**Background**

A chain of model shops supplies club pilots who fly aerobatics and already own motors, servos, batteries and blades. They want a 600-size electric flybar helicopter as an airframe kit, without that equipment and without a canopy. The pilots carry it to the field by car, fly it from mown grass, land it hard and mend it on the spot.

**Goals**

- Carry 130 N of rotor thrust, upright or inverted, at 2,000 rpm and 1.5 kW.
- Give at least 10° of collective blade pitch each way.
- If the motor stops, let the main rotor turn on and keep the tail under control.
- Take a level landing at three times the flying weight on one side of the landing gear without damage.
- Keep the tail blades from being the first thing to touch the ground in a tail-low landing.
- Let the complete tail come off with hand tools, and go back without resetting its drive or control.

**Constraints**

- Volume: 1,000 kits a year.
- Bare mass: 1.5 kg. The owner's equipment adds 1.8 kg.
- Height: at most 480 mm on level ground without main blades, wherever the flybar comes to rest.
- Main blades: 600 mm from bolt to tip, 135 g, with a root 12 mm thick on an M4 bolt.
- Motor: 26,000 rpm, 5 mm shaft, two M3 holes 25 mm apart.
- Servos: four of standard size, 1 N m each. Their cases are 40 x 20 mm and reach 28 mm below the lugs, with screws on 48 x 10 mm.
- Also to be carried: a six-cell flight battery, speed controller, receiver with its own battery, and gyro.
- Environment: dust, cut grass and damp.

**Design reasoning**

### What the rotor asks of the airframe

- Torque: 2,000 rpm is 209 rad/s, so 1,500 W / 209 = 7.2 N m.
- Blade pull: 0.135 kg x 209² x 0.37 m = 2,200 N each. The two pulls must cancel inside the head.
- Reduction: 26,000 / 2,000 = 13.
- Tail thrust: 7.2 N m / 0.81 m = 9 N in steady flight.
- Landing: I expect 1.7 kg bare (see the check), so 3.5 kg flying. Three times that is 103 N on one skid.

### Four choices that fix the layout

| Choice | Taken | Rejected, and why |
|---|---|---|
| Flybar | 31 mm under the blades | 31 mm above them, at 412 mm. At full teeter and paddle pitch a paddle's corner rises 76 mm, to 488 mm: over the limit |
| Reduction | one stage, 170 : 13, module 0.7 | module 1: the wheel grows from 119 to 170 mm and doubles its area |
| Tail drive | torque tube and mitre gears | belt: its tension depends on where the boom is clamped, so each refit means resetting it |
| Side plates | 1.5 mm 7075-T6 | 1.6 mm carbon laminate: 40 % lighter, but it splits at a torn screw hole where aluminium bends |

The tail shaft lies 810 mm behind the mast. The main blades reach 81 + 600 = 681 mm and the tail blades 127 mm, so the discs stay 2 mm apart in plan. At that point they are also 191 mm apart in height.

### A frame as wide as two servos

The two front servos stand back to back. Two cases of 28 mm with 1 mm between them need 57 mm from lug to lug. Plates of 1.5 mm and a 4 mm spacer under each lug leave a bay of 46 mm; without the spacers it would be 54.

The motor mount slides 2 mm in slots to set the mesh. The tooth force, 7.2 N m / 59.5 mm = 120 N, pushes it sideways. I estimate 1.4 mm of give. As that is square to the line of centres, the mesh opens by only 1.4² / (2 x 64) = 0.015 mm.

### Drive from motor to mast

The pinion's hub runs in a bearing in the mount. The main gear sits on a roller clutch between two bronze bushes, so the rollers carry torque alone. A second gear, of 180 teeth, is bolted to the mast below the clutch and drives the tail. When the motor stops, rotor and tail turn on together. The main gear's 12 mm face turns 1 mm above the second gear, and the pinion's 14 mm teeth cover it.

The mast is 10 mm with a 6 mm bore: 42 MPa in torsion, and about 55 across its bolts' holes. An M3 shanked bolt joins it to the head: 7,200 / 10 = 720 N on each shear face, or 102 MPa.

Lift goes from the clutch sleeve into the lower bearing, against its shoulder. Inverted thrust goes through a clamp collar and pulls on that bearing's bond: 130 N / (π x 19 x 5 mm²) = 0.4 MPa.

### Head and swashplate

Each grip has two radial bearings and a thrust bearing on an 8 mm spindle. The M4 screw at its end takes the blade's pull: 2,200 / 8.8 mm² = 250 MPa. The spindle floats in two rubber dampers.

Three servos move the swashplate at 120°, two through bellcranks and one through a lever and an A-arm. The A-arm also keeps the outer ring from turning, so no guide post is needed.

I take 0.5 N m of twist per blade. That is 18.5 N at the 27 mm grip arm and 8.2 N at each long rod (16 : 36). The two rods' 16.5 N, shared by three 33 mm levers, ask 0.18 N m of each servo, if its horn is as long as the cranks' short arms (13 mm). Full cyclic roughly doubles it, and the servo gives 1 N m.

The rods to these three servos come in a bag, as they end on the owner's horns. A standard servo's shaft lies 10 mm off the middle of its case. That puts it 68.5 mm ahead of the cranks' pivot, or 50 mm behind it for the third servo. So the bag holds four rods of 68.5 mm between ball centres and two of 50, their twelve ball links, and seven ball studs for the four servos' horns: 14 g in all. The links screw in or out to take up 1.5 mm either way.

Swashplate travel is 12 mm above flat pitch and 15 below. Through the same levers that is 11° and 14° of blade pitch.

### A tail that plugs in

The torque tube (8 x 0.5 mm) turns at 2,000 x 180 / 40 = 9,000 rpm. As a simple beam 691 mm long it would whirl at 2,650 rpm. One support raises that to about 10,600, too close. Two leave spans of 235 mm and about 22,900 rpm.

A hexagon plug at each end floats 1.5 mm either way in its gear, so the boom's position doesn't reach the teeth. I estimate 0.39 N m at 20° of tail pitch and 0.7 at the 30° stop.

The tail servo rides on the boom with its pushrod. It hangs under the boom, turned 30° to the left: its shaft lies 43 mm from the boom's axis and the rod's front end 28 mm along the same line, so a horn of 15 mm joins them, with 46 N x 15 mm = 0.7 N m. Above the boom it would need a horn of 67 mm and 46 N x 67 mm = 3.1 N m, three times what the servo gives. The rod moves 9 mm each way, which turns the horn by 37°. The clips can be turned on the boom to suit a higher or lower horn. Two clamp screws and two brace screws free the whole tail.

The braces are 5 x 4 mm carbon tube, which rings at 79 Hz. The blades pass at 67 Hz. Aluminium of that section would ring near 45 Hz, and each spin-up would cross it.

### Pieces, materials and processes

| Pieces | Material | Process and what it asks |
|---|---|---|
| Side plates, front panel, gyro tray, fins, servo plate | 7075-T6, 1 or 1.5 mm | laser: flat, no threads |
| Battery tray | 5052-H32, 1 mm | laser and brake: an alloy that bends tightly |
| Hub, grips, levers, blocks, swashplate, tail case | 6061-T6 | milled or turned: inside corners rounded for the cutter |
| Boom; skids | 6061-T6; 6061-T4 tube | sawn; bent |
| Struts, boom holder, paddles, tail blades, brace ends | PA6-GF30 | moulded: draft 0.6° |
| Ball links, A-arm, tail lever, clips | PA6 | moulded: unfilled, so that sockets snap |
| Main, autorotation and mitre gears | acetal | moulded from the centre, to shrink round |
| Counter gear, tube gears | PA6 | the same; unlike plastics run better dry |
| Mast, spindle, countershaft, tail shaft | hardened shaft steel | ground; cross-drilled, the spindle tapped at its ends |
| Clutch sleeve, pinion, tail hub | 100Cr6, 16MnCr5, 42CrMo4 | turned; sleeve and pinion hardened and ground |
| Dampers, skid rings, tube holders | NBR | pressed |

Bearings, roller clutch, carbon tubes, ball studs, pins and screws are bought.

### Leads, assembly and service

The battery straps to the sloping front panel. Controller, receiver and the receiver's battery lie on the lower tray, the gyro on its own tray. Each side plate has 14 tie holes for leads.

1. Join the plates round blocks, bars, trays and elevator shaft; add the landing gear.
2. Slide the gear stack in from the side, drop the mast through it and bolt it.
3. Fit the motor mount, front panel and boom holder, then plug in the tail.
4. Add swashplate, washout and head, and snap on the rods.

### Check against the brief

| Target | Verdict |
|---|---|
| 1.5 kg bare | **Missed**: about 1.7 kg estimated. Carbon plates would win part of it back: 40 % of 0.24 kg, or 0.1 kg. Question to the buyer: will 1.7 kg do, or is 1.6 worth plates that split? |
| 480 mm high | Met: 400 to the head button, 426 at a raised paddle, about 445 when the bare kit leans back |
| 130 N either way | Met by calculation in the mast's pull (130 N / 50 mm² = 3 MPa), the collar (its M3 screw at 1,000 N, half the usual preload, grips with 2 x 0.1 x 1,000 = 200 N) and the bond (0.4 MPa, where retaining compounds hold over 5). The bending of mast and spindle is to be worked out and tested |
| 2,000 rpm | Met by calculation in grip (2,200 N / 75 mm² = 29 MPa at the bolt's hole, about 90 at its edge; 6061-T6 yields at 276) and screw (250 MPa; even class 8.8 is proof to 580). The thrust bearing's rating is to be compared with 2,200 N, and its life tested |
| 1.5 kW | Not shown in the main gear: 120 N / (12 x 0.7 x 0.46) = 31 MPa at its root, where handbooks allow acetal about 34, before heat and dry running. An 8 mm face would see 47. The teeth are thinned by 0.14 mm for play, so one that carried all the force at its tip would see about 38. How they share the force, their heat and their life are to be worked out, and the face widened if they fall short. Gear, clutch and the plates' 1.4 mm of give are to be tested |
| 10° collective each way | Met: 11° and 14° |
| Rotor turns on, tail under control | Drive met by layout. Control met by calculation: the tail servo's horn meets its pushrod and needs 0.7 of the servo's 1 N m |
| Landing, 103 N on one skid | Met by calculation: 65 N x 76 mm / 64 mm³ = 77 MPa in the rear strut against about 100 for moist nylon; drop test to follow |
| Tail blades not first | Met: the fin touches at 3°, the blades at 5° |
| Tail off and on | Met: four screws with locknuts and the servo's lead |
| Blades, motor, servos | Met for the faces, which are as given, and for the links: the tail servo has its pushrod, and the bag holds two rods for each of the other three and the ball studs for all four horns |
| Battery, controller, receiver, gyro | Each has its place, on the front panel or a tray; the pack's hold and the balance are to be tested |
| Dust, grass and damp | To be tested: the gears run open |
| 1,000 a year | The processes suit it, but the milling hours per kit and the cost of 20 moulds are still to be worked out |

Known weak spots:

- A stone under the middle of a skid can bend it: 103 N there makes 161 MPa, and 6061-T4 yields at about 145. The wall should grow from 0.8 to 1.2 mm, which brings it to 125.
- A tail strike can strip the plastic mitre gears. Question to the buyer: should each kit hold a spare set?
- Without motor and battery the kit leans back on its fin.

### Plates that wait for the buyer

The model that follows has aluminium side plates, not carbon ones; the mass stays open until the buyer answers, as even carbon would leave it 0.1 kg over. The rods and studs in the bag aren't drawn, as they go on with the owner's servos.

design.py (build123d, millimetres) builds the pieces and their assembly, and ends with product, the parts list, where each made piece names the folder of its shop programs. Its other words: bodies: what moves as one, the first standing still; joins: how the copies of a body hold; joints: a tree, each at 0 in the pose drawn; stops: copies that meet at the end of a range; loops: pins that close a linkage; couples: gears, screws, belts and cables; order: each copy with the way it comes from, and how far; show: about six seconds of the product at work; part_of: the larger machine; yearly: how many are made in a year; spec: the ratings, loads, sizes and flows of such a product; balances: it walks, flies, swims or balances. Part 1 of 4:

FILE: design.py
"""Airframe kit of a 600-size electric flybar helicopter, as sold: no motor, servos, battery, main blades or canopy."""
import math
from collections import defaultdict

from build123d import *


# Sizes run along the helicopter from the foot of the mast's axis: x to the nose, y to its left, z up.
AIR = Rot(0, 0, -90)  # the helicopter's axes in the product's frame
UPRIGHT = Rot(90, 0, 0)  # stands a flat piece up, its z to the right
AXIAL = Rot(0, 90, 0)  # lays a round piece along x
X, Y, Z = Vector(1, 0, 0), Vector(0, 1, 0), Vector(0, 0, 1)
BASE = (Align.CENTER, Align.CENTER, Align.MIN)
PITCH = {2: 0.4, 2.5: 0.45, 3: 0.5, 4: 0.7, 7: 0.5}  # M7 is a fine thread
CLEAR = {2.5: 2.7, 3: 3.2}
LEAD, DRAFT = 0.3, 0.6  # lead-in chamfer; mould draft in degrees
PRESS, STRETCH = 0.02, 1.03  # press fits in metal and in soft pieces
SLIP, BOND, GLUE = 0.03, 0.02, 0.1  # play of a sliding fit, for retaining compound, and for adhesive

# Ball bearings: bore, outside, width
BEARINGS = {"Mast": (10, 19, 5), "Swash": (20, 32, 7), "Grip": (8, 14, 4), "Shaft": (5, 10, 4), "Lever": (3, 7, 3),
            "Flanged shaft": (5, 10, 4), "Flanged lever": (3, 7, 3), "Slider": (7, 11, 3), "Tube gear": (10, 15, 4)}
FLANGE, FLANGE_LEAD = 0.8, 0.2  # a flange's thickness, and the lead-in under it
FLANGES = {"Flanged shaft": (11.6, FLANGE), "Flanged lever": (8.1, FLANGE), "Slider": (12.2, 0.6), "Tube gear": (16.5, FLANGE)}
# Flanged bearings are pressed in lightly, in pairs that shut their housing in; plain ones are bonded against a shoulder.
SEAT = {kind: outside + (-0.01 if kind in FLANGES else BOND) for kind, (_, outside, _) in BEARINGS.items()}
JOURNAL = {kind: bore - BOND for kind, (bore, _, _) in BEARINGS.items()}
GRIP_SEAT = {kind: BEARINGS[kind][1] - 0.01 for kind in ("Grip", "Shaft")}  # a light press between shoulders; the thrust bearings have the same sizes
THRUST_WASHER = 1.2
DOG_D, DOG_L, DOG_HOLE = 2, 1, 2.05  # a dog-point grub screw keys a hub to its shaft
SHIM = 0.5  # spacer ring beside a lever's bearings
ARM_T, LEVER_T = 4, 2 * (BEARINGS["Flanged lever"][2] - FLANGE)  # a milled arm; a lever between its bearings' flanges
BLEND, SHEET_HOLE = 3.2, 3.4  # inside corners of milled pieces; M3 clearance in the trays

# Frame
BAY, PLATE_T = 46, 1.5
SIDE = BAY / 2 + PLATE_T
PLATE_FOOT, PLATE_TOP, NOSE_X, SLOPE_FOOT, SLOPE_TOP_X = 66, 250, 141, 101, 91
SLOPE = math.degrees(math.atan2(NOSE_X - SLOPE_TOP_X, PLATE_TOP - SLOPE_FOOT))
PANEL = Pos(NOSE_X, 0, SLOPE_FOOT) * Rot(0, -90 - SLOPE, 0) * Rot(180, 0, 0)  # x up the sloping edge, z out of it
PLATE_OUTLINE = [(-91, PLATE_FOOT, 4), (NOSE_X, PLATE_FOOT, 3), (NOSE_X, SLOPE_FOOT), (SLOPE_TOP_X, PLATE_TOP, 3), (-45, PLATE_TOP, 12), (-85, 229, 20),
                 (-138, 213, 6), (-144, 205, 6), (-144, 174, 8), (-132, 165, 8), (-112, 149, 10)]
PLATE_WINDOWS = [
    [(-63, 185, 3), (-63, 163, 3), (-34, 163, 3), (-26, 151, 4), (26, 151, 4), (34, 163, 3), (66, 163, 3), (66, 185, 3)],  # main gear
    [(-66, 126, 8), (-58, 83, 8), (12, 83, 8), (12, 126, 8)], [(39, 126, 8), (39, 83, 8), (114, 83, 8), (105, 126, 8)],  # battery bay
    [(-128, 201, 2), (-128, 180, 2), (-107, 180, 2), (-107, 201, 2)], [(-96, 201, 2), (-96, 180, 2), (-76, 180, 2), (-76, 201, 2)],  # boom holder
    [(-100, 165, 3), (-95, 147, 3), (-72, 147, 3), (-72, 165, 3)]]  # gyro leads
SERVO_WINDOW, SERVO_HOLES = (41, 21), (48, 10)  # standard servo, 40 x 20
# Each front window takes the servo of its side's bellcrank, output outward, its rods running aft to the crank's short arms.
# The left rear window takes the elevator servo, output inward, its rods running forward to the horn; the right one is spare.
SERVO_PLACES = ((79.5, 211), 90), ((-49, 223), 0)  # front and rear: middle, angle
SERVO_SPACER = (6.5, 19, 4)  # under the front servos' lugs: two cases, 28 deep below them, stand back to back 1 apart
PIN_WINDOW = (43, 224, 22)
PLATE_SLOTS = [((50, 147), 13, 0), ((81, 147), 13, 0), ((111, 162), 20, 90 + SLOPE), ((127, 120), 24, 90 + SLOPE), ((-87, 213), 12, 0)]  # middle, length, angle
TIE_HOLES = [(-53, 145), (-53, 137), (-70, 107), (9, 131), (43, 131), (58, 150), (58, 139), (58, 131), (9, 78), (43, 78), (20, 208), (20, 200), (-86, 222), (79, 180)]
SPACER_D = 6
SPACERS, CANOPY_SCREW = [(86, 244), (-95, 106)], (100, 205)
BAR, BAR_W, BAR_HOLES = 8, 6, 24
PANEL_L, PANEL_T, PANEL_BARS = 92, 1, (39, 84)
GYRO_BARS, GYRO_Z, GYRO_ENDS = (-103, -79), 137, (-138, -74)
TRAY_T, TRAY_TOP, TRAY_ENDS, TRAY_SCREW_Z = 1, 79, (-89, 197), 71
TRAY_SCREWS, TRAY_CUP_SCREWS = (-30, 57), (11, 133)  # bare heads; heads in cup washers
KNOB_D, KNOB_T = 14, 6
BLOCK_T, BLOCK_SCREWS, BLOCK_Z = 8, 28, (185, 242)
MOUNT_Z, MOUNT_T, MOUNT_SCREWS, MOTOR_HOLES = 151, 11, (-21, 24), 25
MOUNT_SCREW_Z, MOUNT_PAD = 6, 3

# Landing gear
STRUT_X, STRUT_W, STRUT_T, STRUT_TOP, STRUT_KNEE, STRUT_SCREWS = (-68, 118), 21, 4.4, 63, 58, 20
STRUT_BLOCK = (8, 12)
SKID_D, SKID_WALL, SKID_Y, EYE_D, EYE_BOSS = 8, 0.8, 98, 13, 10.2
SKID_REAR, SKID_KNEE, SKID_BEND, SKID_R, SKID_TOE = -115, 148, 26, 24, 24
SKID_RINGS, SKID_RING_L = (-101, 131), 15

# Main drive
MAST_D, MAST_BORE, MAST_FOOT, MAST_TOP = 10, 6, 150, 341
MAST_SLIDE_D, MAST_SLIDE_Z = 9.96, 254  # ground down above its bearings, so that the swashplate's ball slides with 0.03 to 0.05 of play
MAIN_M, MAIN_TEETH, PINION_TEETH, PINION_SHIFT = 0.7, 170, 13, 0.3
TAIL_M, AUTO_TEETH, COUNTER_TEETH = 0.6, 180, 40
MITRE_M, MITRE_TEETH, MITRE_TIP = 1.5, 16, 12.75  # 6 of face: 16 MPa at the root at 20 degrees of tail pitch
MITRE_NOSE, MITRE_PIN, MITRE_TOE, MITRE_BACK, MITRE_HUB = 1.5, 4.8, 7.8, 12.6, 14  # along the axis from the apex
GEAR_ROOM, GEAR_LAND = MITRE_HUB + FLANGE, 23  # a tube gear's two bearings are flanged against these faces
PINION_X = MAIN_M * (MAIN_TEETH + PINION_TEETH) / 2
COUNTER_X = -TAIL_M * (AUTO_TEETH + COUNTER_TEETH) / 2
MAIN_Z, MAIN_W, MAIN_DISH, AUTO_Z, AUTO_W, WEB = 171, 12, 3.5, 164, 6, 3  # the main gear's web lies below its middle, to leave the clutch hub's lugs their thickness
GEAR_BOLT_Z, GEAR_SCREW_R, AUTO_HUB_D, SLEEVE_FOOT = 155, 18.5, 18, 151.5
CLUTCH, CLUTCH_Z, CLUTCH_HUB_D, CLUTCH_BUSH_W = (12, 18, 16), 165, 30, 2.5  # the clutch asks for an aluminium housing of 18 / 0.6
PINION_Z, PINION_TEETH_Z, PINION_GRUB_Z, PINION_PLAY = 152, (18, 32), 2.6, 0.04
SHAFT_D, TAIL_SHAFT_BORE, PIN_D, GEAR_HUB_D = 5, 3, 2, 12  # a gear's pin is as long as its hub is thick
COUNTER_BEARINGS, COUNTER_PIN_Z = (154, 204), 161.5
TUBE_D, TUBE_WALL, TUBE_PIN, TUBE_PIN_L, TUBE_FLOAT = 8, 0.5, 5, 10, 1.5
PLUG_HEX, PLUG_BORE, PLUG_COLLAR, PLUG_SPIGOT, SOCKET_FLOOR, SOCKET_MOUTH = 6, 4, 1, 12, 9.5, 24  # the socket's ends from its gear's apex
TUBE_END = SOCKET_MOUTH + TUBE_FLOAT + PLUG_COLLAR

# Boom and tail
BOOM_Z, BOOM_D, BOOM_WALL, BOOM_FRONT, PEG_X, BOOM_SLOT = 190, 22, 0.5, -137, -145, 4
TAIL_X, FIN_T = -810, 1
BOOM_L = BOOM_FRONT - TAIL_X - GEAR_LAND
HOLDER_NOSE, HOLDER_WALL, HOLDER_WEB, HOLDER_TOP, HOLDER_GAP = -190, 2.5, 2, 23, 0.25
HOLDER_CLAMPS, HOLDER_SCREWS = [(-180, 17), (-180, -17)], [(-83, 17.5), (-87, -15), (-80, -33.5)]  # from the boom's axis: they close the halves on the boom; on the bearings
HOLDER_BOSSES = [(-136, 206), (-102, 206), (-56, 208), (-136, 174), (-102, 174), (-55, 156)]
TUBE_HOLDERS = (-320, -555)
CLIP_X, CLIP_ROLL, CLIP_W, CLIP_EARS, CLIP_SCREW = (-267, -219), 150, 8, 8, 17  # under the boom, where the tail servo's 15 mm horn meets the pushrod
GUIDE_X, GUIDE_EYE = -505, 27
FIN_X, FIN_CLAMP_T, FIN_CLAMP_W, FIN_TOP, FIN_SCREWS, BRACE_DROP, FIN_CLAMP_SCREW = -603, 6, 28, 15, 21, 10.5, 19
BRACE_D, BRACE_BORE = 5, 4  # carbon tube: it first rings at 79 Hz, above the blades' 67, and buckles at 76 N
BRACE_FOOT_X, BRACE_EYE, BRACE_SEAT, BRACE_END_L = -84, 8, 7, 21
BRACE_TOP = Vector(FIN_X, FIN_CLAMP_W / 2 + BRACE_EYE / 2, BOOM_Z - BRACE_DROP)
BRACE_FOOT = Vector(BRACE_FOOT_X, SIDE + BRACE_EYE / 2, TRAY_SCREW_Z)
BRACE_SPAN = (BRACE_FOOT - BRACE_TOP).length
BRACE_SPLAY = math.degrees(math.asin((BRACE_FOOT.Y - BRACE_TOP.Y) / BRACE_SPAN))
CASE_W, CASE_H, CASE_FRONT, CASE_CLAMP_L, CASE_SCREW, CASE_FIN_SCREWS = 36, 26, GEAR_LAND, 16, (33.5, 16.5), (19, 9)
CASE_SLIT, TAIL_HUB_Y, TAIL_SHAFT_ENDS = 4.2, 64, (-17.5, 69.5)
TAIL_HUB_R, TAIL_THRUST_Z, TAIL_HUB_FILLET = 5, 7, 0.15  # the fillet is the largest that a bearing's corner clears
TAIL_GRIP_R, TAIL_GRIP_D, TAIL_BALL_Z, TAIL_BOLT_Z, TAIL_ROOT, TAIL_FLATS, TAIL_BLADE_L = 7, 14, 5.5, 31, 4, 12, 89
SLIDER_Y, SLIDER_TRAVEL, SLIDER_BOSS, SLIDER_SPACER, YOKE_T, TAIL_LINK_T = 31, 6.2, 11, 6, 5, 2
SLIDER_STACK = 2 * BEARINGS["Slider"][2] + SLIDER_SPACER  # two bearings, 9 apart, take the lever's off-centre push
YOKE_Y = SLIDER_Y + SLIDER_STACK / 2 + SLIDER_SPACER
TAIL_LEVER, TAIL_LEVER_T = (18, 27), 5  # arms to the slider and to the pushrod
TAIL_PIVOT = TAIL_LEVER[0] - 0.5  # the lever's arc swings as far behind the tail shaft as before it
PUSHROD_D, PUSHROD_BORE = 3.5, 2.2  # carbon tube: between lever and guide it buckles at 89 N, twice the greatest push
PUSHROD_LINK, PUSHROD_START, PUSHROD_END = 560, 15, 40

# Swashplate and controls
BALL_D, STUD, LINK_L, ROD_D, ROD_SHORT = 4.75, 4.5, 13.5, 2, 16  # linkage ball 4.75 on an M2.5 stud
LINK_THREAD, ROD_THREAD, SOCKET_THROAT = 6.3, 6.5, 4.55  # an eye stretches 4 % over its ball
SWASH_R, SWASH_INNER_R, SWASH_BEARING_Z, SWASH_ARM_FOOT = 42, 21, -12, -9.5
CROSS_X, CROSS_Z, CROSS_D = 11, 223, 6
CRANK, CRANK_T_ARM, CRANK_Y, ELEVATOR_W, HORN_Y, HORN_T = 33, 13, 32, 12, 15, 5  # the bellcranks swing 7.5 over the plates, clear of a servo's lugs and screws
CRANK_T, CRANK_PAD = 2 * (BEARINGS["Flanged shaft"][2] - FLANGE), 7.5  # the pads lift the servo's rods out of the swash rod's plane
CRANK_END, CRANK_SPACER = CRANK_Y + CRANK_T + FLANGE, 4  # the outer bearing's face; the ring behind the inner one
CROSS_HALF, BUSH_FLOOR = CRANK_END - 0.2, CRANK_Y - FLANGE - CRANK_SPACER - BEARINGS["Shaft"][2]  # the shaft stops short, so that its screws clamp the rings
SERVO_LINK, PITCH_LINK, CAGE_LINK, GRIP_LINK, RADIUS_LINK = 56, 71, 42, 30, 29  # between ball centres
WASHOUT_PIVOT, WASHOUT_ARMS, WASHOUT_PHASE = (8, 9), (15, 36), -90  # square to the flybar, so that the rotor tilts as the swashplate does
WASHOUT_T, RADIUS_HUB, PIVOT_BORE = 8, 6, 3.1

# Rotor head
HUB_FOOT, HUB_U, HUB_V, HUB_BOLT_Z, BARREL_D, BARREL_L, HUB_CREST = 327, 16, 14, 334, 21, 34, 11
GUIDE_PIN, GUIDE_PIN_D, GUIDE_PIN_L, GUIDE_PIN_IN = (5.6, 4.6), 2.5, 32, 5
FLYBAR_Z, SPINDLE_Z, HEIGHT, BUTTON_D = 350, 381, 400, 40
SPINDLE_D, DAMPER_D, DAMPER_L, GRIP_V = 8, 13, 6, 18
GRIP_THRUST_Z, GRIP_BOLT_Z, GRIP_FLATS, BLADE_ROOT, GRIP_PAD, GRIP_ARM_SCREWS, GRIP_ARM = 18, 63, 19, 12, 9, (8, 14.5), 27  # blade root 12 on an M4 bolt
GRIP_PAD_L, SPINDLE_WASHER_T = 20, 1.6
GRIP_STACK = GRIP_THRUST_Z + 2 * BEARINGS["Grip"][2] + SHIM
SEESAW_L, SEESAW_W, SEESAW_H, MIXER_U, MIXER_ARMS = 76, 24.5, 10, 13.5, (36, 16)
TEETER_V = HUB_V / 2 + SHIM  # the hub's two pivot bosses
CAGE_V, CAGE_BAR_D, CAGE_END_T, CAGE_ARM_T, CAGE_GRUB_X = 30, 5, 4, 5, 8
FLYBAR_D, FLYBAR_L, FLYBAR_THREAD, PADDLE_R, PADDLE_L, PADDLE_THREAD = 3, 440, 16, 182, 80, 14
PADDLE_LOCK_X, PADDLE_LOCK_D, PADDLE_LOCK_L = 15, 6, 10

COLLECTIVE, FLAT_PITCH, CYCLIC, BLADE_PITCH = 27, 15, (-12, 12), (-18, 18)
TEETER_RANGE, PADDLE_PITCH, TAIL_LEVER_RANGE, TAIL_PITCH_RANGE = (-15, 15), (-20, 20), (-19.5, 19.5), (-30, 30)

AZIMUTH, TEETER, SWASH_Z, SWASH_TILT, TAIL_AZIMUTH, TAIL_PITCH = 70, 2.7, 266, 9, 101, 3


# ---------------------------------------------------------------- features
def outline(points):
    """A polygon; a third number rounds that corner."""
    with BuildSketch() as sketch:
        Polygon(*[p[:2] for p in points], align=None)
        for x, y, *radius in points:
            if radius:
                fillet(sketch.vertices().sort_by_distance((x, y, 0))[0], radius[0])
    return sketch.sketch


def both_sides(points):
    """Points on the +y side, completed by their mirror images."""
    return points + [(x, -y, *rest) for x, y, *rest in points[::-1] if y]


def taper_arm(length, root, tip, angle=0):
    """A lever's arm from a round root at the origin to a round tip."""
    lean = math.asin((root - tip) / length)
    s, c = math.sin(lean), math.cos(lean)
    with BuildSketch() as sketch:
        Polygon(*both_sides([(root * s, root * c), (length + tip * s, tip * c)]), align=None)
        Circle(root)
        with Locations((length, 0)):
            Circle(tip)
    return sketch.sketch.rotate(Axis.Z, angle)


def blended(*shapes, radius=BLEND):
    """A plan of several shapes, its inside corners rounded for the cutter."""
    with BuildSketch() as sketch:
        add(shapes)
        rim = sketch.faces()[0]
        fillet([v for v in rim.outer_wire().vertices() if sum(rim.is_inside(v.center() + at.position) for at in PolarLocations(0.05, 36, 1)) > 19], radius)
    return sketch.sketch


def disc(d):
    with BuildSketch() as sketch:
        Circle(d / 2)
    return sketch.sketch


def prism(sketch, z0, z1, mode=Mode.ADD, taper=0):
    extrude(Pos(0, 0, z0) * sketch, amount=abs(z1 - z0), dir=(0, 0, math.copysign(1, z1 - z0)), taper=taper, mode=mode)


def spin(profile, at=Location(), mode=Mode.ADD):
    """Revolves (radius, height) points about the z of a place."""
    revolve(at * (Plane.XZ * outline(profile)), Axis(at), mode=mode)


def rod(at, way, d, length, mode=Mode.ADD):
    with Locations(Plane(origin=at, z_dir=way)):
        Cylinder(d / 2, length, align=BASE, mode=mode)


def drill(at, way, d, depth):
    rod(at, way, d, depth, Mode.SUBTRACT)


def tap(at, way, size, depth):
    """A blind tapped hole with its core hole beyond the thread."""
    drill(at, way, size, depth)
    drill(at, way, size - PITCH[size], depth + 2.5 * PITCH[size])


def seat(at, way, d, depth, lead=LEAD):
    """A bearing seat with its lead-in."""
    spin([(0, 0), (d / 2 + lead, 0), (d / 2, lead), (d / 2, depth), (0, depth)], Plane(origin=at, z_dir=way).location, Mode.SUBTRACT)


def pair_seat(at, way, d, length):
    """A bore for a flanged bearing from each face."""
    r, lead = d / 2, FLANGE_LEAD
    spin([(0, 0), (r + lead, 0), (r, lead), (r, length - lead), (r + lead, length), (0, length)], Plane(origin=at, z_dir=way).location, Mode.SUBTRACT)


def bush_profile(bore, outside, length, lead=LEAD):
    r, big = bore / 2, outside / 2
    return [(r, 0), (big - lead, 0), (big, lead), (big, length - lead), (big - lead, length), (r, length)]


def involute(teeth, module, shift, backlash, steps):
    """One flank from root to tip, as (radius, half angle of the tooth)."""
    pressure = math.radians(20)
    pitch = teeth * module / 2
    base, root, tip = pitch * math.cos(pressure), pitch + (shift - 1.25) * module, pitch + (shift + 1) * module
    half = (module * (math.pi / 2 + 2 * shift * math.tan(pressure)) - backlash) / (2 * pitch) + math.tan(pressure) - pressure
    start = max(root, base)
    radii = [root] * (root < base) + [start + (tip - start) * k / steps for k in range(steps + 1)]
    return [(r, half - math.tan(a := math.acos(min(base / r, 1))) + a) for r in radii]


def gear_outline(teeth, flank, phase=0):
    """All teeth of a flank; a tooth stands at phase (in pitches) from x."""
    tooth = [(r, -a) for r, a in flank] + flank[::-1]
    turns = [2 * math.pi * (k + phase) / teeth for k in range(teeth)]
    return outline([(r * math.cos(t + a), r * math.sin(t + a)) for t in turns for r, a in tooth])


def aerofoil(x, nose, tail, thick):
    """A symmetric section across x, from its leading edge at y = nose to a blunt trailing edge at y = tail."""
    crest, edge = nose - 0.28 * (nose - tail), 0.4
    with BuildSketch(Plane.YZ.offset(x)) as sketch:
        with BuildLine():
            Spline((crest, -thick / 2), (nose, 0), (crest, thick / 2), tangents=[(1, 0), (0, 1), (-1, 0)])
            for s in (1, -1):
                TangentArc((crest, s * thick / 2), (tail, s * edge), tangent=(-1, 0))
            Line((tail, edge), (tail, -edge))
        make_face()
    return sketch.sketch


def hexagon(across):
    with BuildSketch() as sketch:
        RegularPolygon(across / 2, 6, major_radius=False)
    return sketch.sketch


def servo_cutout():
    with BuildSketch() as sketch:
        RectangleRounded(*SERVO_WINDOW, 1.5)
        with GridLocations(*SERVO_HOLES, 2, 2):
            Circle(CLEAR[2.5] / 2)
    return sketch.sketch


# ---------------------------------------------------------------- frame
def plate_screws():
    """Where screws with cup washers pass through a side plate, as (x, z)."""
    blocks = [(s * BLOCK_SCREWS / 2, z + BLOCK_T / 2) for z in BLOCK_Z for s in (-1, 1)]
    bars = [(PANEL * Pos(x, 0, -BAR / 2)).position for x in PANEL_BARS]
    return blocks + SPACERS + [(p.X, p.Z) for p in bars] + [(GYRO_BARS[0], GYRO_Z)]


MOUNT_SLOTS = [(PINION_X + x, MOUNT_Z + MOUNT_SCREW_Z) for x in MOUNT_SCREWS]
TRAY_HOLES = (BRACE_FOOT_X, *STRUT_X, *TRAY_SCREWS, *TRAY_CUP_SCREWS)
BUSH_D = 13


def make_side_plate():
    with BuildPart() as part:
        with BuildSketch():
            add(outline(PLATE_OUTLINE))
            for window in PLATE_WINDOWS:
                add(outline(window), mode=Mode.SUBTRACT)
            for at, angle in SERVO_PLACES:
                add(Pos(*at) * Rot(0, 0, angle) * servo_cutout(), mode=Mode.SUBTRACT)
            for at, length, angle in PLATE_SLOTS:
                with Locations(at):
                    SlotOverall(length, 3, rotation=angle, mode=Mode.SUBTRACT)
            with Locations(*MOUNT_SLOTS):  # the motor mount slides here to set the mesh
                SlotCenterToCenter(2, CLEAR[3], mode=Mode.SUBTRACT)
            with Locations(PIN_WINDOW[:2]):
                Circle(PIN_WINDOW[2] / 2, mode=Mode.SUBTRACT)
            with Locations((CROSS_X, CROSS_Z)):
                Circle(BUSH_D / 2, mode=Mode.SUBTRACT)
            with Locations(*plate_screws(), (GYRO_BARS[1], GYRO_Z), CANOPY_SCREW, *HOLDER_BOSSES, *TIE_HOLES, *[(x, TRAY_SCREW_Z) for x in TRAY_HOLES]):
                Circle(CLEAR[3] / 2, mode=Mode.SUBTRACT)
        extrude(amount=PLATE_T)
    return part.part


def make_servo_spacer():
    """Bonded beside a front window, under a servo's lug; the servo's screws pass through it."""
    width, length, height = SERVO_SPACER
    with BuildPart() as part:
        with BuildSketch():
            RectangleRounded(width, length, 1.5)
        extrude(amount=height, taper=DRAFT)
        with GridLocations(0, SERVO_HOLES[1], 1, 2):
            Hole(CLEAR[2.5] / 2)
    return part.part


def make_front_panel():
    """The owner straps the flight battery to it."""
    strap, strap_x, strap_y = (23, 5), 24, 15
    with BuildPart() as part:
        with BuildSketch():
            with Locations((PANEL_L / 2 - 2, 0)):
                RectangleRounded(PANEL_L, 2 * SIDE, 2)
            with Locations((strap_x, strap_y), (strap_x, -strap_y)):
                SlotOverall(*strap, mode=Mode.SUBTRACT)
            with Locations(*[(x, s * BAR_HOLES / 2) for x in PANEL_BARS for s in (1, -1)]):
                Circle(CLEAR[3] / 2, mode=Mode.SUBTRACT)
        extrude(amount=PANEL_T)
    return part.part


def tray_cutouts():
    with BuildSketch() as sketch:
        with Locations((-25, 0), (35, 0), (88, 0)):
            SlotOverall(44, 24)
        with Locations((154, 0)):
            RectangleRounded(22, 24, 3)
        with Locations((181, 10), (181, -10)):  # straps
            SlotOverall(20, 3)
    return sketch.sketch


def make_battery_tray():
    """A channel, flanges down; its top lies at z = 0. It carries the speed controller, the receiver and its battery."""
    depth, inner = TRAY_TOP - PLATE_FOOT, BAY / 2 - TRAY_T
    section = both_sides([(-TRAY_T, inner, TRAY_T), (-depth, inner), (-depth, BAY / 2), (0, BAY / 2, 2 * TRAY_T)])
    with BuildPart() as part:
        extrude(Plane(origin=(TRAY_ENDS[0], 0, 0), x_dir=Z, z_dir=-X) * outline(section), amount=TRAY_ENDS[1] - TRAY_ENDS[0], dir=X)
        prism(tray_cutouts(), 0, -TRAY_T, Mode.SUBTRACT)
        for x in TRAY_HOLES:
            drill((x, -BAY / 2, TRAY_SCREW_Z - TRAY_TOP), Y, SHEET_HOLE, BAY)
    return part.part


def make_gyro_tray():
    """Behind its screws lies a flat pad of 32 x 44 for the gyro, with 26 of headroom under the boom holder."""
    rear, front = GYRO_ENDS
    with BuildPart() as part:
        with BuildSketch():
            with Locations(((rear + front) / 2, 0)):
                RectangleRounded(front - rear, BAY - 2, 3)
            with Locations(*[(x, s * BAR_HOLES / 2) for x in GYRO_BARS for s in (1, -1)]):
                Circle(SHEET_HOLE / 2, mode=Mode.SUBTRACT)
        extrude(amount=TRAY_T)
    return part.part


def make_bearing_block():
    outside, width = SEAT["Mast"], BEARINGS["Mast"][2]
    ear = BLOCK_SCREWS / 2
    quarter = [(ear - 3.5, 13, 4), (ear - 3.5, BAY / 2), (ear + 3.5, BAY / 2), (ear + 3.5, 12, 4), (13, 6, 6)]
    with BuildPart() as part:
        prism(outline(both_sides([(-x, *rest) for x, *rest in quarter[::-1]] + quarter)), 0, BLOCK_T)
        seat((0, 0, BLOCK_T), -Z, outside, width)
        drill((0, 0, 0), Z, 15, BLOCK_T)
        for x in (ear, -ear):
            for s in (1, -1):
                tap((x, s * BAY / 2, BLOCK_T / 2), -s * Y, 3, 6.5)
    return part.part


def make_motor_mount():
    """The owner's motor hangs under it on two M3 screws, 25 apart."""
    outside, width = SEAT["Mast"], BEARINGS["Mast"][2]
    rear, front = MOUNT_SCREWS
    pad = [(-11, 5, 3.2), (-6, 17, 5), (6, 17, 5), (12, 5, 3.2)]
    half = [(rear - 3.5, BAY / 2), (rear + 3.5, BAY / 2), (rear + 3.5, 5, 3.2), *pad, (front - 3.5, 5, 3.2), (front - 3.5, BAY / 2), (front + 3.5, BAY / 2)]
    with BuildPart() as part:
        prism(outline(both_sides(half)), MOUNT_PAD, MOUNT_T)
        prism(outline(both_sides([(rear - 3.5, 5), *pad, (front + 3.5, 5)])), 0, MOUNT_PAD)
        seat((0, 0, MOUNT_T), -Z, outside, width)
        drill((0, 0, 0), Z, 15, MOUNT_T)
        for s in (1, -1):
            drill((0, s * MOTOR_HOLES / 2, 0), Z, CLEAR[3], MOUNT_T)
            for x in MOUNT_SCREWS:
                tap((x, s * BAY / 2, MOUNT_SCREW_Z), -s * Y, 3, 6.5)
        drill((front + 3.5, 0, PINION_Z + PINION_GRUB_Z - MOUNT_Z), -X, 3.5, front + 3.5)  # the key reaches the pinion's grub screw
    return part.part


def make_spacer():
    with BuildPart() as part:
        spin(bush_profile(0, SPACER_D, BAY))
        tap((0, 0, 0), Z, 3, 6.5)
        tap((0, 0, BAY), -Z, 3, 6.5)
    return part.part


def tapped_bar(length, width, height, end_z, spacing):
    """A bar along y, its top at z = 0, with a tapped hole in each end and two through it."""
    with BuildPart() as part:
        Box(width, length, height, align=(Align.CENTER, Align.CENTER, Align.MAX))
        for s in (1, -1):
            tap((0, s * length / 2, end_z), -s * Y, 3, 7.5)
            drill((0, s * spacing / 2, 0), -Z, 3, height)
    return part.part


def make_cross_bar():
    return tapped_bar(BAY, BAR_W, BAR, -BAR / 2, BAR_HOLES)


def make_strut_block():
    return tapped_bar(BAY - 2 * TRAY_T, *STRUT_BLOCK, TRAY_SCREW_Z - STRUT_TOP - STRUT_BLOCK[1], STRUT_SCREWS)


def make_frame_knob():
    r, half = KNOB_D / 2, KNOB_T / 2
    with BuildPart() as part:
        spin([(CLEAR[3] / 2, 0), (r - LEAD, 0), (r, LEAD), (r, KNOB_T - 1), (r - 1, KNOB_T), (3, KNOB_T), (3, half), (CLEAR[3] / 2, half)])
    return part.part


# ---------------------------------------------------------------- landing gear
def strut_arch(draft):
    """Across the helicopter: x sideways, y up from the floor; thinner by the draft on each face."""
    eye, foot, knee = EYE_D / 2, SKID_Y + 3, 26
    leg = math.atan2(STRUT_TOP - eye, foot - STRUT_KNEE)
    outer, inner = ([(foot - t / math.sin(leg), eye), (STRUT_KNEE - t * math.tan(leg / 2), STRUT_TOP - t, knee - t)] for t in (draft, STRUT_T - draft))
    return outline(outer + [(-x, *rest) for x, *rest in outer[::-1] + inner] + inner[::-1])


def make_strut():
    eye, bore, draft = EYE_D / 2, SKID_D / 2 + 0.06, STRUT_W / 2 * math.tan(math.radians(DRAFT))
    with BuildPart() as part:
        for s in (1, -1):
            loft([strut_arch(0), Pos(0, 0, s * STRUT_W / 2) * strut_arch(draft)], ruled=True)
        for x in (SKID_Y, -SKID_Y):
            spin([(0, -STRUT_W / 2), (eye - draft, -STRUT_W / 2), (eye, 0), (eye - draft, STRUT_W / 2), (0, STRUT_W / 2)], Pos(x, eye, 0))
            spin([(0, 0), (3.2, 0), (3, EYE_BOSS), (0, EYE_BOSS)], Pos(x, eye, 0) * Rot(-90, 0, 0))  # takes the skid's grub screw
        for s in (1, -1):
            spin([(0, -STRUT_W / 2), (bore + draft, -STRUT_W / 2), (bore, 0), (bore + draft, STRUT_W / 2), (0, STRUT_W / 2)], Pos(s * SKID_Y, eye, 0), Mode.SUBTRACT)
            drill((s * STRUT_SCREWS / 2, STRUT_TOP, 0), -Y, CLEAR[3], STRUT_T)
            drill((s * SKID_Y, eye, 0), Y, 3, EYE_D)
    return part.part


SKID_STRAIGHT = SKID_KNEE - SKID_REAR
SKID_TIP = Pos(SKID_STRAIGHT, 0, SKID_R) * Rot(0, -SKID_BEND, 0) * Pos(SKID_TOE, 0, -SKID_R)


def make_skid():
    with BuildPart() as part:
        with BuildLine(Plane.XZ):
            flat = Line((0, 0), (SKID_STRAIGHT, 0))
            bend = JernArc(flat @ 1, flat % 1, SKID_R, SKID_BEND)
            PolarLine(bend @ 1, SKID_TOE, SKID_BEND)
        with BuildSketch(Plane.YZ):
            Circle(SKID_D / 2)
            Circle(SKID_D / 2 - SKID_WALL, mode=Mode.SUBTRACT)
        sweep()
    return part.part


def make_skid_plug():
    r, stem = SKID_D / 2, (SKID_D / 2 - SKID_WALL) * STRETCH
    with BuildPart() as part:
        spin([(0, 3), (r, 3, 2.6), (r, 0), (stem, 0), (stem, -2.6), (stem - LEAD, -3), (stem - 1.3, -3), (stem - 1.4, 1), (0, 1)])
    return part.part


def make_skid_ring():
    with BuildPart() as part:
        rod((0, 0, 0), Z, EYE_D, SKID_RING_L)
        drill((0, 0, 0), Z, SKID_D / STRETCH, SKID_RING_L)
    return part.part


# ---------------------------------------------------------------- main drive
def mast_profile(slide_d=MAST_SLIDE_D):
    r, slide, bore, lead, step, top = MAST_D / 2, slide_d / 2, MAST_BORE / 2, 0.8, MAST_SLIDE_Z - MAST_FOOT, MAST_TOP - MAST_FOOT
    return [(bore, 0), (r - lead, 0), (r, lead), *[(r, step), (slide, step)] * (slide < r), (slide, top - lead), (slide - lead, top), (bore, top)]


def make_mast():
    """Its x lies along the flybar."""
    with BuildPart() as part:
        spin(mast_profile())
        drill((-MAST_D, 0, GEAR_BOLT_Z - MAST_FOOT), X, 3.1, 2 * MAST_D)
        drill((0, -MAST_D, HUB_BOLT_Z - MAST_FOOT), Y, 3.1, 2 * MAST_D)
    return part.part


COLLAR_NECK, COLLAR_H, COLLAR_EAR = 3.5, 10.5, 5
COLLAR_SCREW = (10.5, (COLLAR_NECK + COLLAR_H) / 2)


def make_mast_collar():
    """A slit clamp; its neck stands on the lower bearing's inner ring and carries the rotor's downward thrust."""
    x, z = COLLAR_SCREW
    with BuildPart() as part:
        prism(blended(disc(16), outline(both_sides([(0, COLLAR_EAR), (x + 3.5, COLLAR_EAR, 1)]))), COLLAR_NECK, COLLAR_H)
        rod((0, 0, 0), Z, 12.8, COLLAR_NECK)
        seat((0, 0, COLLAR_H), -Z, MAST_D, COLLAR_H)
        prism(outline(both_sides([(0, 1.7), (x + 4, 1.7)])), 0, COLLAR_H, Mode.SUBTRACT)
        drill((x, 0, z), -Y, CLEAR[3], COLLAR_EAR)
        drill((x, 0, z), Y, 3, COLLAR_EAR)
    return part.part


SLEEVE_FLANGE = CLUTCH_Z + CLUTCH[2] + CLUTCH_BUSH_W + 0.2 - SLEEVE_FOOT  # leaves the main gear 0.2 of end float


def clutch_sleeve_profile(stock=0):
    """Its flange keeps the main gear down, and its neck hands the rotor's lift to the lower bearing's inner ring."""
    bore, r, flange, neck, top = (MAST_D + SLIP) / 2 - stock, CLUTCH[0] / 2 + stock, 8.5, 6.3, BLOCK_Z[0] - SLEEVE_FOOT
    return [(bore, 0), (r - LEAD, 0), (r, LEAD), (r, SLEEVE_FLANGE), (flange, SLEEVE_FLANGE), (flange, top - 0.4), (neck, top - 0.4), (neck, top), (bore + LEAD, top), (bore, top - LEAD)]


def make_clutch_sleeve():
    with BuildPart() as part:
        spin(clutch_sleeve_profile())
        drill((-MAST_D, 0, GEAR_BOLT_Z - SLEEVE_FOOT), X, 3.1, 2 * MAST_D)
    return part.part


FLANGE_Z = MAIN_Z + MAIN_DISH + WEB - CLUTCH_Z


def clutch_hub_profile(rim):
    r, bore, top, end = CLUTCH_HUB_D / 2, CLUTCH[1] / 2 - PRESS, CLUTCH[2], CLUTCH_BUSH_W - 0.3
    return [(bore, LEAD - end), (bore + LEAD, -end), (11, -end), (r, 0), *[(r, FLANGE_Z), (rim, FLANGE_Z)] * (rim > r), (rim, top), (12, top), (11, top + end), (bore + LEAD, top + end), (bore, top + end - LEAD)]


def make_clutch_hub():
    """The clutch is pressed in between two bushes, which stand a little proud of its ends; four lugs carry the gear."""
    with BuildPart() as part:
        prism(blended(disc(CLUTCH_HUB_D), *[taper_arm(GEAR_SCREW_R, 9, 3.2, 90 * k) for k in range(4)]), FLANGE_Z, CLUTCH[2])
        drill((0, 0, 0), Z, CLUTCH[1], CLUTCH[2])
        spin(clutch_hub_profile(CLUTCH_HUB_D / 2))
        for at in PolarLocations(GEAR_SCREW_R, 4):
            drill(at.position, Z, 3, CLUTCH[2])
    return part.part


def make_clutch_bush():
    """Two carry the main gear on the sleeve, sideways and endways, so that the clutch's rollers take torque alone."""
    bore, r, width, lead = (CLUTCH[0] + SLIP) / 2, (CLUTCH[1] - PRESS) / 2, CLUTCH_BUSH_W, FLANGE_LEAD
    with BuildPart() as part:
        spin([(bore, lead), (bore + lead, 0), (r - lead, 0), (r, lead), (r, width - lead), (r - lead, width), (bore + lead, width), (bore, width - lead)])
    return part.part


def spoke_windows(inner, outer):
    """Six windows between a gear's spokes."""
    c, s = math.cos(math.radians(19)), math.sin(math.radians(23))
    window = outline(both_sides([(inner, 0.3 * inner, 3), (outer * c, outer * s, 4), (outer + 1.5, 0, 30)]))
    return Sketch([window.rotate(Axis.Z, 60 * k).face() for k in range(6)])


def make_main_gear():
    rim, low, high = 55, MAIN_DISH, MAIN_DISH + WEB
    with BuildPart() as part:
        prism(gear_outline(MAIN_TEETH, involute(MAIN_TEETH, MAIN_M, -PINION_SHIFT, 0.14, 1), 0.5), 0, MAIN_W)
        spin([(0, 0), (rim, 0), (rim - 0.5, low), (0, low)], mode=Mode.SUBTRACT)
        spin([(0, MAIN_W), (rim, MAIN_W), (rim - 0.5, high), (0, high)], mode=Mode.SUBTRACT)
        prism(spoke_windows(25, 48), 0, MAIN_W, Mode.SUBTRACT)
        drill((0, 0, 0), Z, CLUTCH_HUB_D + 0.1, MAIN_W)
        for at in PolarLocations(GEAR_SCREW_R, 4):
            drill(at.position, Z, CLEAR[3], MAIN_W)
    return part.part


def make_autorotation_gear():
    """Dished round the clutch hub, whose lower bush rides on its floor."""
    rim, hub, foot, floor = 50.3, AUTO_HUB_D / 2, SLEEVE_FOOT - AUTO_Z, CLUTCH_Z - CLUTCH_BUSH_W - AUTO_Z
    with BuildPart() as part:
        prism(gear_outline(AUTO_TEETH, involute(AUTO_TEETH, TAIL_M, 0, 0.08, 1), 0.5), 0, AUTO_W)
        spin([(0, 0), (19.3, 0), (13, floor - 2.8), (hub + 0.05, floor - 2.8), (hub - 0.05, foot), (0, foot)])
        spin([(0, AUTO_W), (rim, AUTO_W), (rim - 0.5, WEB), (16.2, WEB), (16, 0.3), (12.5, floor), (0, floor)], mode=Mode.SUBTRACT)
        prism(spoke_windows(22, 44), 0, AUTO_W, Mode.SUBTRACT)
        seat((0, 0, floor), -Z, CLUTCH[0], floor - foot)
        drill((-AUTO_HUB_D, 0, GEAR_BOLT_Z - AUTO_Z), X, 3.1, 2 * AUTO_HUB_D)
    return part.part


def pinion_blank(stock=0):
    """The hub and the neck in which the hob runs out."""
    bore, hub, neck = SHAFT_D / 2 - stock, MAST_D / 2 + stock, 3.8
    return [(bore, 0), (hub - LEAD, 0), (hub, LEAD), (hub, 10), (neck, 10), (neck, PINION_TEETH_Z[0])]


def make_pinion():
    """Takes a 5 mm motor shaft; its hub runs in the motor mount's bearing."""
    hub, (low, high) = MAST_D / 2, PINION_TEETH_Z
    with BuildPart() as part:
        spin(pinion_blank() + [(SHAFT_D / 2, low)])
        prism(gear_outline(PINION_TEETH, involute(PINION_TEETH, MAIN_M, PINION_SHIFT, PINION_PLAY, 4)), low, high)
        drill((0, 0, 0), Z, SHAFT_D, high)
        drill((0, 0, PINION_GRUB_Z), -X, 3, hub + 1)
    return part.part


# ---------------------------------------------------------------- tail drive
GEAR_BORE, COUNTER_TURN = SHAFT_D - PRESS, 180 / MITRE_TEETH  # the countershaft stands turned by half a mitre tooth
COUNTER_FOOT = COUNTER_BEARINGS[0] + BEARINGS["Shaft"][2] - AUTO_Z


def make_counter_gear():
    hub, foot = GEAR_HUB_D / 2, COUNTER_FOOT
    with BuildPart() as part:
        prism(gear_outline(COUNTER_TEETH, involute(COUNTER_TEETH, TAIL_M, 0, 0.08, 2), -COUNTER_TURN * COUNTER_TEETH / 360), 0, AUTO_W)
        spin([(4.8, AUTO_W), (9, AUTO_W), (8.8, WEB), (5, WEB)], mode=Mode.SUBTRACT)
        spin([(0, 0), (hub + 0.1, 0), (hub, foot + 0.8), (3.3, foot + 0.8), (3.2, foot), (0, foot)])
        seat((0, 0, AUTO_W), -Z, GEAR_BORE, AUTO_W - foot)
        drill((0, -GEAR_HUB_D, COUNTER_PIN_Z - AUTO_Z), Y, PIN_D - 0.05, 2 * GEAR_HUB_D)
    return part.part


def mitre_teeth():
    """Straight bevel teeth toward the apex at the origin, one of them along x."""
    cone = MITRE_TEETH * MITRE_M / math.sqrt(2)  # apex to heel, and the radius of the back cone's spur gear
    flank = []
    for r, half in involute(2 * cone / MITRE_M, MITRE_M, 0, 0.16, 3):
        radius, height = r / math.sqrt(2), (2 * cone - r) / math.sqrt(2)
        flank.append((radius / height, half * math.sqrt(2)))
    loft([Pos(0, 0, z) * gear_outline(MITRE_TEETH, [(slope * z, a) for slope, a in flank]) for z in (MITRE_TOE, MITRE_BACK)], ruled=True)
    spin([(0, 0), (MITRE_TIP - 0.15, 0), (MITRE_TIP, MITRE_BACK), (0, MITRE_BACK)], mode=Mode.INTERSECT)


def make_mitre_gear():
    """Pinned to its shaft through a hub before the teeth; the boss on its back stands on a bearing's inner ring."""
    hub, floor = GEAR_HUB_D / 2, MITRE_BACK - 2
    with BuildPart() as part:
        mitre_teeth()
        spin([(0, MITRE_NOSE), (hub - 0.1, MITRE_NOSE), (hub, MITRE_TOE), (3.4, MITRE_BACK), (3.3, MITRE_HUB), (0, MITRE_HUB)])
        spin([(4.6, MITRE_BACK), (8, MITRE_BACK), (6.5, floor, 0.5), (4.8, floor, 0.5)], mode=Mode.SUBTRACT)
        seat((0, 0, MITRE_NOSE), Z, GEAR_BORE, MITRE_HUB)
        drill((-GEAR_HUB_D, 0, MITRE_PIN), X, PIN_D - 0.05, 2 * GEAR_HUB_D)
    return part.part


def make_tube_gear():
    """Pressed into two bearings of its own; the torque tube's plug slides in its hexagon socket."""
    hub, socket, mouth = (BEARINGS["Tube gear"][0] + PRESS) / 2, PLUG_HEX + 0.05, SOCKET_MOUTH
    with BuildPart() as part:
        mitre_teeth()
        spin([(0, MITRE_BACK), (5.8, MITRE_BACK), (5.7, MITRE_HUB), (hub, MITRE_HUB), (hub, mouth - 0.2), (hub - 0.2, mouth), (0, mouth)])
        prism(hexagon(socket), SOCKET_FLOOR, mouth, Mode.SUBTRACT, taper=-DRAFT)
        spin([(0, mouth), (3.9, mouth), (2.9, mouth - 1), (0, mouth - 1)], mode=Mode.SUBTRACT)
    return part.part


def plain_shaft(z0, z1, pins, bore=0, dogs=()):
    """A length of 5 mm shafting with cross holes along x, and holes in one wall for grub screws."""
    with BuildPart() as part:
        spin([(r, z0 + z) for r, z in bush_profile(bore, SHAFT_D, z1 - z0, 0.4)])
        for z in pins:
            drill((-SHAFT_D, 0, z), X, PIN_D, 2 * SHAFT_D)
        for z in dogs:
            drill((0, 0, z), -Y, DOG_HOLE, SHAFT_D)
    return part.part


def make_countershaft():
    return plain_shaft(COUNTER_BEARINGS[0], COUNTER_BEARINGS[1] + BEARINGS["Shaft"][2], (COUNTER_PIN_Z, BOOM_Z + MITRE_PIN))


def make_torque_tube():
    """From the rear gears' apex along z."""
    length = COUNTER_X - TAIL_X - 2 * TUBE_END
    with BuildPart() as part:
        rod((0, 0, TUBE_END), Z, TUBE_D, length)
        drill((0, 0, TUBE_END), Z, TUBE_D - 2 * TUBE_WALL, length)
        for z in (TUBE_PIN, length - TUBE_PIN):
            drill((-TUBE_D, 0, TUBE_END + z), X, PIN_D, 2 * TUBE_D)
    return part.part


PLUG_NECK = TUBE_END - PLUG_COLLAR


def tube_plug_profile():
    bore, r, collar, tip, end = PLUG_BORE / 2, TUBE_D / 2 - TUBE_WALL - BOND, TUBE_D / 2 - 0.1, SOCKET_FLOOR + TUBE_FLOAT, TUBE_END + PLUG_SPIGOT
    return [(bore, tip), (r - 1, tip), (r, tip + 1), (r, PLUG_NECK), (collar, PLUG_NECK), (collar, TUBE_END), (r, TUBE_END), (r, end - LEAD), (r - LEAD, end), (bore, end)]


def make_tube_plug():
    """Bonded and pinned in the torque tube; its hexagon floats in a tube gear, so that the boom's length doesn't touch the meshes."""
    with BuildPart() as part:
        spin(tube_plug_profile())
        prism(disc(TUBE_D) - hexagon(PLUG_HEX), 0, PLUG_NECK, Mode.SUBTRACT)
        drill((-TUBE_D, 0, TUBE_END + TUBE_PIN), X, PIN_D, 2 * TUBE_D)
    return part.part


def make_tail_shaft():
    return plain_shaft(*TAIL_SHAFT_ENDS, (-MITRE_PIN,), bore=TAIL_SHAFT_BORE, dogs=(TAIL_HUB_Y,))


TAIL_SPACER = (6, 0.4, MITRE_NOSE + MITRE_HUB - 0.1)  # diameter, wall, length


def make_tail_shaft_spacer():
    """Between the gear and the far bearing: the tail rotor's pull can't draw the gear into its mate."""
    d, wall, length = TAIL_SPACER
    return make_ring(d - 2 * wall, d, length)


def make_tube_holder():
    _, outside, width = BEARINGS["Grip"]
    r, seat_r = (BOOM_D / 2 - BOOM_WALL) * STRETCH, outside / 2 / STRETCH
    with BuildPart() as part:
        spin([(seat_r, 0), (seat_r, width), (6, width), (6, width + 2), (r - 1, width + 2), (r, width + 1), (r, 0)])
    return part.part


HOLDER_SEAT, HOLDER_TUBE_SEAT = (BEARINGS[kind][1] / 2 + 0.02 for kind in ("Shaft", "Tube gear"))  # radii; the gap between the halves lets their screws close them on the bearings
HOLDER_FACE, HOLDER_LAND = COUNTER_X - GEAR_ROOM, COUNTER_X - GEAR_LAND
COUNTER_AXIS = Pos(COUNTER_X, 0, 0) * Rot(-90, 0, 0)


def holder_rooms(side):
    """The boom's bed, the tube gear's seat, the countershaft's two seats, and the spacers' bores."""
    bore, width, face, land = BOOM_D / 2, BEARINGS["Shaft"][2], HOLDER_FACE, HOLDER_LAND
    low, high = (z - BOOM_Z for z in COUNTER_BEARINGS)
    with BuildPart() as rooms:
        spin([(0, HOLDER_NOSE), (bore + 0.8, HOLDER_NOSE), (bore, HOLDER_NOSE + 1.5), (bore, BOOM_FRONT), (9, BOOM_FRONT + 0.1), (9, BOOM_FRONT + 2.4), (bore, BOOM_FRONT + 2.7), (bore, land - 5),
              (8.8, land - 0.02), (HOLDER_TUBE_SEAT, land), (HOLDER_TUBE_SEAT, face + 1), (0, face + 1)], AXIAL)
        for z0, way in ((low, 1), (high + width, -1)):
            spin([(0, z0 - 3 * way), (4, z0 - 3 * way), (4, z0), (HOLDER_SEAT, z0), (HOLDER_SEAT, z0 + 6 * way), (0, z0 + 6 * way)], COUNTER_AXIS)
        for x, z in HOLDER_BOSSES:
            spin([(0, 0), (SPACER_D / 2 + 0.27, 0), (SPACER_D / 2 + 0.05, side * BAY / 2), (0, side * BAY / 2)], Pos(x, z - BOOM_Z, 0))
    return rooms.solids()


def boom_holder(side):
    """One half: x along the helicopter, y up from the boom's axis, z to the right from the split."""
    wall, bore, half_seat, width, face = HOLDER_WALL, BOOM_D / 2, HOLDER_SEAT, BEARINGS["Shaft"][2], HOLDER_FACE
    low, high = (z - BOOM_Z for z in COUNTER_BEARINGS)
    rooms = holder_rooms(side)
    web = [(HOLDER_NOSE + 1, -13), (HOLDER_NOSE + 5, -21.5, 3), (-100, -21.5, 6), (-86, -39, 5), (-49.5, -39, 4), (-49.5, low + width, 2), (face, low + width, 1), (face, high - 0.5, 1),
           (-50.5, high - 0.5, 1), (-50.5, HOLDER_TOP, 4), (HOLDER_NOSE + 5, HOLDER_TOP, 3), (HOLDER_NOSE + 1, 13)]
    with BuildPart() as part:
        prism(outline(web), 0, side * (HOLDER_GAP + HOLDER_WEB))
        spin([(0, HOLDER_NOSE), (bore + wall, HOLDER_NOSE + 0.6), (bore + wall, HOLDER_LAND - 4), (HOLDER_TUBE_SEAT + wall, HOLDER_LAND + 3), (HOLDER_TUBE_SEAT + wall, face - 0.1), (0, face)], AXIAL)
        for z0, z1 in ((low - 2.5, low + width), (high, high + width + 2.5)):
            spin([(0, z0), (half_seat + wall, z0 + 0.3), (half_seat + wall, z1 - 0.3), (0, z1)], COUNTER_AXIS)
        for x, z in HOLDER_BOSSES:
            spin([(0, 0), (4.6, 0), (4.35, side * BAY / 2), (0, side * BAY / 2)], Pos(x, z - BOOM_Z, 0))
        for at in HOLDER_CLAMPS + HOLDER_SCREWS:
            spin([(0, 0), (3.8, 0), (3.7, side * 5), (0, side * 5)], Pos(*at))
        split(bisect_by=Plane.XY.offset(side * HOLDER_GAP), keep=Keep.TOP if side > 0 else Keep.BOTTOM)
        add(rooms, mode=Mode.SUBTRACT)
        for at in HOLDER_CLAMPS + HOLDER_SCREWS:
            drill((*at, 0), side * Z, CLEAR[3], 6)
        if side > 0:  # the peg that keys the boom
            spin([(0, bore - 1.5), (1.7, bore - 1.5), (1.9, bore + 0.5), (0, bore + 0.5)], Pos(PEG_X, 0, 0))
    return part.part


def make_right_boom_holder():
    return boom_holder(1)


def make_left_boom_holder():
    return boom_holder(-1)


def make_boom():
    """From its front end; z points forward, y to the helicopter's left. Its slot is open, so that it pulls off the holder's peg."""
    with BuildSketch() as sketch:
        SlotCenterToCenter(2 * (BOOM_FRONT - PEG_X + 0.5), BOOM_SLOT)
    with BuildPart() as part:
        rod((0, 0, 0), -Z, BOOM_D, BOOM_L)
        drill((0, 0, 0), -Z, BOOM_D - 2 * BOOM_WALL, BOOM_L)
        extrude(Plane.ZX * sketch.sketch, amount=-BOOM_D, mode=Mode.SUBTRACT)
    return part.part

def boom_clip(eye):
    """A slit ring for the boom with its ears along x, and with an eye for the pushrod if asked."""
    slit, tip = 1.5, CLIP_SCREW + 4
    with BuildSketch() as plan:
        Circle(BOOM_D / 2 + 2.5)
        add(outline(both_sides([(0, CLIP_EARS / 2), (tip, CLIP_EARS / 2, 1)])))
        if eye:
            add(outline([(tip - 2, slit / 2), (GUIDE_EYE, slit / 2), (GUIDE_EYE, CLIP_EARS / 2), (tip - 2, CLIP_EARS / 2)]))
            with Locations((GUIDE_EYE, 0)):
                Circle(CLIP_EARS / 2)
    with BuildPart() as part:
        for s in (1, -1):
            prism(plan.sketch, 0, s * CLIP_W / 2, taper=DRAFT)
            prism(outline(both_sides([(0, slit / 2 + 0.1), (tip + 1, slit / 2 + 0.1)])), s * CLIP_W / 2, 0, Mode.SUBTRACT, taper=DRAFT)
        drill((0, 0, -CLIP_W / 2), Z, BOOM_D, CLIP_W)
        drill((CLIP_SCREW, -CLIP_EARS, 0), Y, CLEAR[2.5], 2 * CLIP_EARS)
        if eye:
            drill((GUIDE_EYE, 0, -CLIP_W / 2), Z, PUSHROD_D + 0.6, CLIP_W)
    return part.part


def make_servo_clip():
    return boom_clip(False)


def make_pushrod_guide():
    return boom_clip(True)


def make_tail_servo_plate():
    """x away from the boom's axis, y along it."""
    leg, reach, top = (CLIP_X[1] - CLIP_X[0]) / 2, 28.5, 59
    with BuildPart() as part:
        with BuildSketch():
            add(outline(both_sides([(22, leg - 5, 2), (13.5, leg - 5, 2), (13.5, reach, 2), (top, reach, 2)])))
            add(Pos(43, 0) * Rot(0, 0, 90) * servo_cutout(), mode=Mode.SUBTRACT)
            with Locations((CLIP_SCREW, leg), (CLIP_SCREW, -leg)):
                Circle(CLEAR[2.5] / 2, mode=Mode.SUBTRACT)
        extrude(amount=PLATE_T)
    return part.part


def make_fin_clamp():
    """z along the boom, x down; carries the horizontal fin and both braces."""
    side, ear = FIN_CLAMP_W / 2, 5.5
    with BuildPart() as part:
        with BuildSketch():
            add(outline(both_sides([(-FIN_TOP, side, 1), (14.5, side, 1), (14.5, ear, 2.1), (FIN_CLAMP_SCREW + 3.5, ear, 1.5)])))
            Circle(BOOM_D / 2, mode=Mode.SUBTRACT)
            with Locations((BOOM_D, 0)):
                Rectangle(BOOM_D + 2, 3.4, mode=Mode.SUBTRACT)
        extrude(amount=FIN_CLAMP_T / 2, both=True)
        for s in (1, -1):
            tap((-FIN_TOP, s * FIN_SCREWS / 2, 0), X, 3, 6)
            tap((BRACE_DROP, s * side, 0), -s * Y, 3, 5)
        drill((FIN_CLAMP_SCREW, 0, 0), -Y, CLEAR[2.5], ear)
        drill((FIN_CLAMP_SCREW, 0, 0), Y, 2.5, ear)
    return part.part


def make_horizontal_fin():
    with BuildPart() as part:
        with BuildSketch():
            add(outline(both_sides([(22, 0, 8), (2, 42, 4), (-20, 49, 2), (-16, 16, 8), (-22, 0, 5)])))
            for s in (1, -1):
                add(outline([(7, s * 19, 2), (-1, s * 38, 2), (-14, s * 42, 2), (-11, s * 19, 2)]), mode=Mode.SUBTRACT)
            with Locations((0, FIN_SCREWS / 2), (0, -FIN_SCREWS / 2)):
                Circle(CLEAR[3] / 2, mode=Mode.SUBTRACT)
        extrude(amount=FIN_T)
    return part.part


def make_vertical_fin():
    """About the tail shaft: x forward, y up."""
    with BuildPart() as part:
        with BuildSketch():
            add(outline([(-30, 31, 2), (20, 29, 40), (68, 4, 6), (56, -18, 20), (-15, -148, 8), (-40, -150, 3), (-15, -22, 20), (-13, 17, 6)]))
            for window in ([(-5, -17, 4), (40, -17, 6), (24, -52, 4), (-11, -55, 3)], [(-12, -63, 3), (19, -60, 3), (-7, -108, 4), (-21, -108, 4)], [(-9, 23, 2), (-6, 14, 2), (36, 14, 2), (18, 22, 8)]):
                add(outline(window), mode=Mode.SUBTRACT)
            Circle(4, mode=Mode.SUBTRACT)
            with Locations(*[(CASE_FIN_SCREWS[0], s * CASE_FIN_SCREWS[1]) for s in (1, -1)]):
                Circle(CLEAR[3] / 2, mode=Mode.SUBTRACT)
        extrude(amount=FIN_T)
    return part.part


def make_brace():
    return make_ring(BRACE_BORE, BRACE_D, BRACE_SPAN - 2 * BRACE_SEAT)


def brace_socket(length=BRACE_END_L):
    """A drafted bore with room for the adhesive."""
    floor = (BRACE_D + GLUE) / 2
    return [(0, BRACE_SEAT), (floor, BRACE_SEAT), (floor + (length - BRACE_SEAT) * math.tan(math.radians(DRAFT)), length), (0, length)]


def make_brace_end():
    """The socket runs along x; the eye leans by the braces' splay."""
    with BuildPart() as part:
        spin([(0, -BRACE_EYE / 2), (3.6, -BRACE_EYE / 2), (3.7, 0), (3.6, BRACE_EYE / 2), (0, BRACE_EYE / 2)], Rot(0, -BRACE_SPLAY, 0))
        spin([(0, 2.5), (2.2, 2.5), (2.3, BRACE_SEAT - 2.5), (3.6, BRACE_SEAT - 0.5), (3.9, BRACE_END_L), (0, BRACE_END_L)], AXIAL)
        drill((0, 0, -BRACE_EYE), Z, 3.4, 2 * BRACE_EYE)
        spin(brace_socket(), AXIAL, Mode.SUBTRACT)
    return part.part
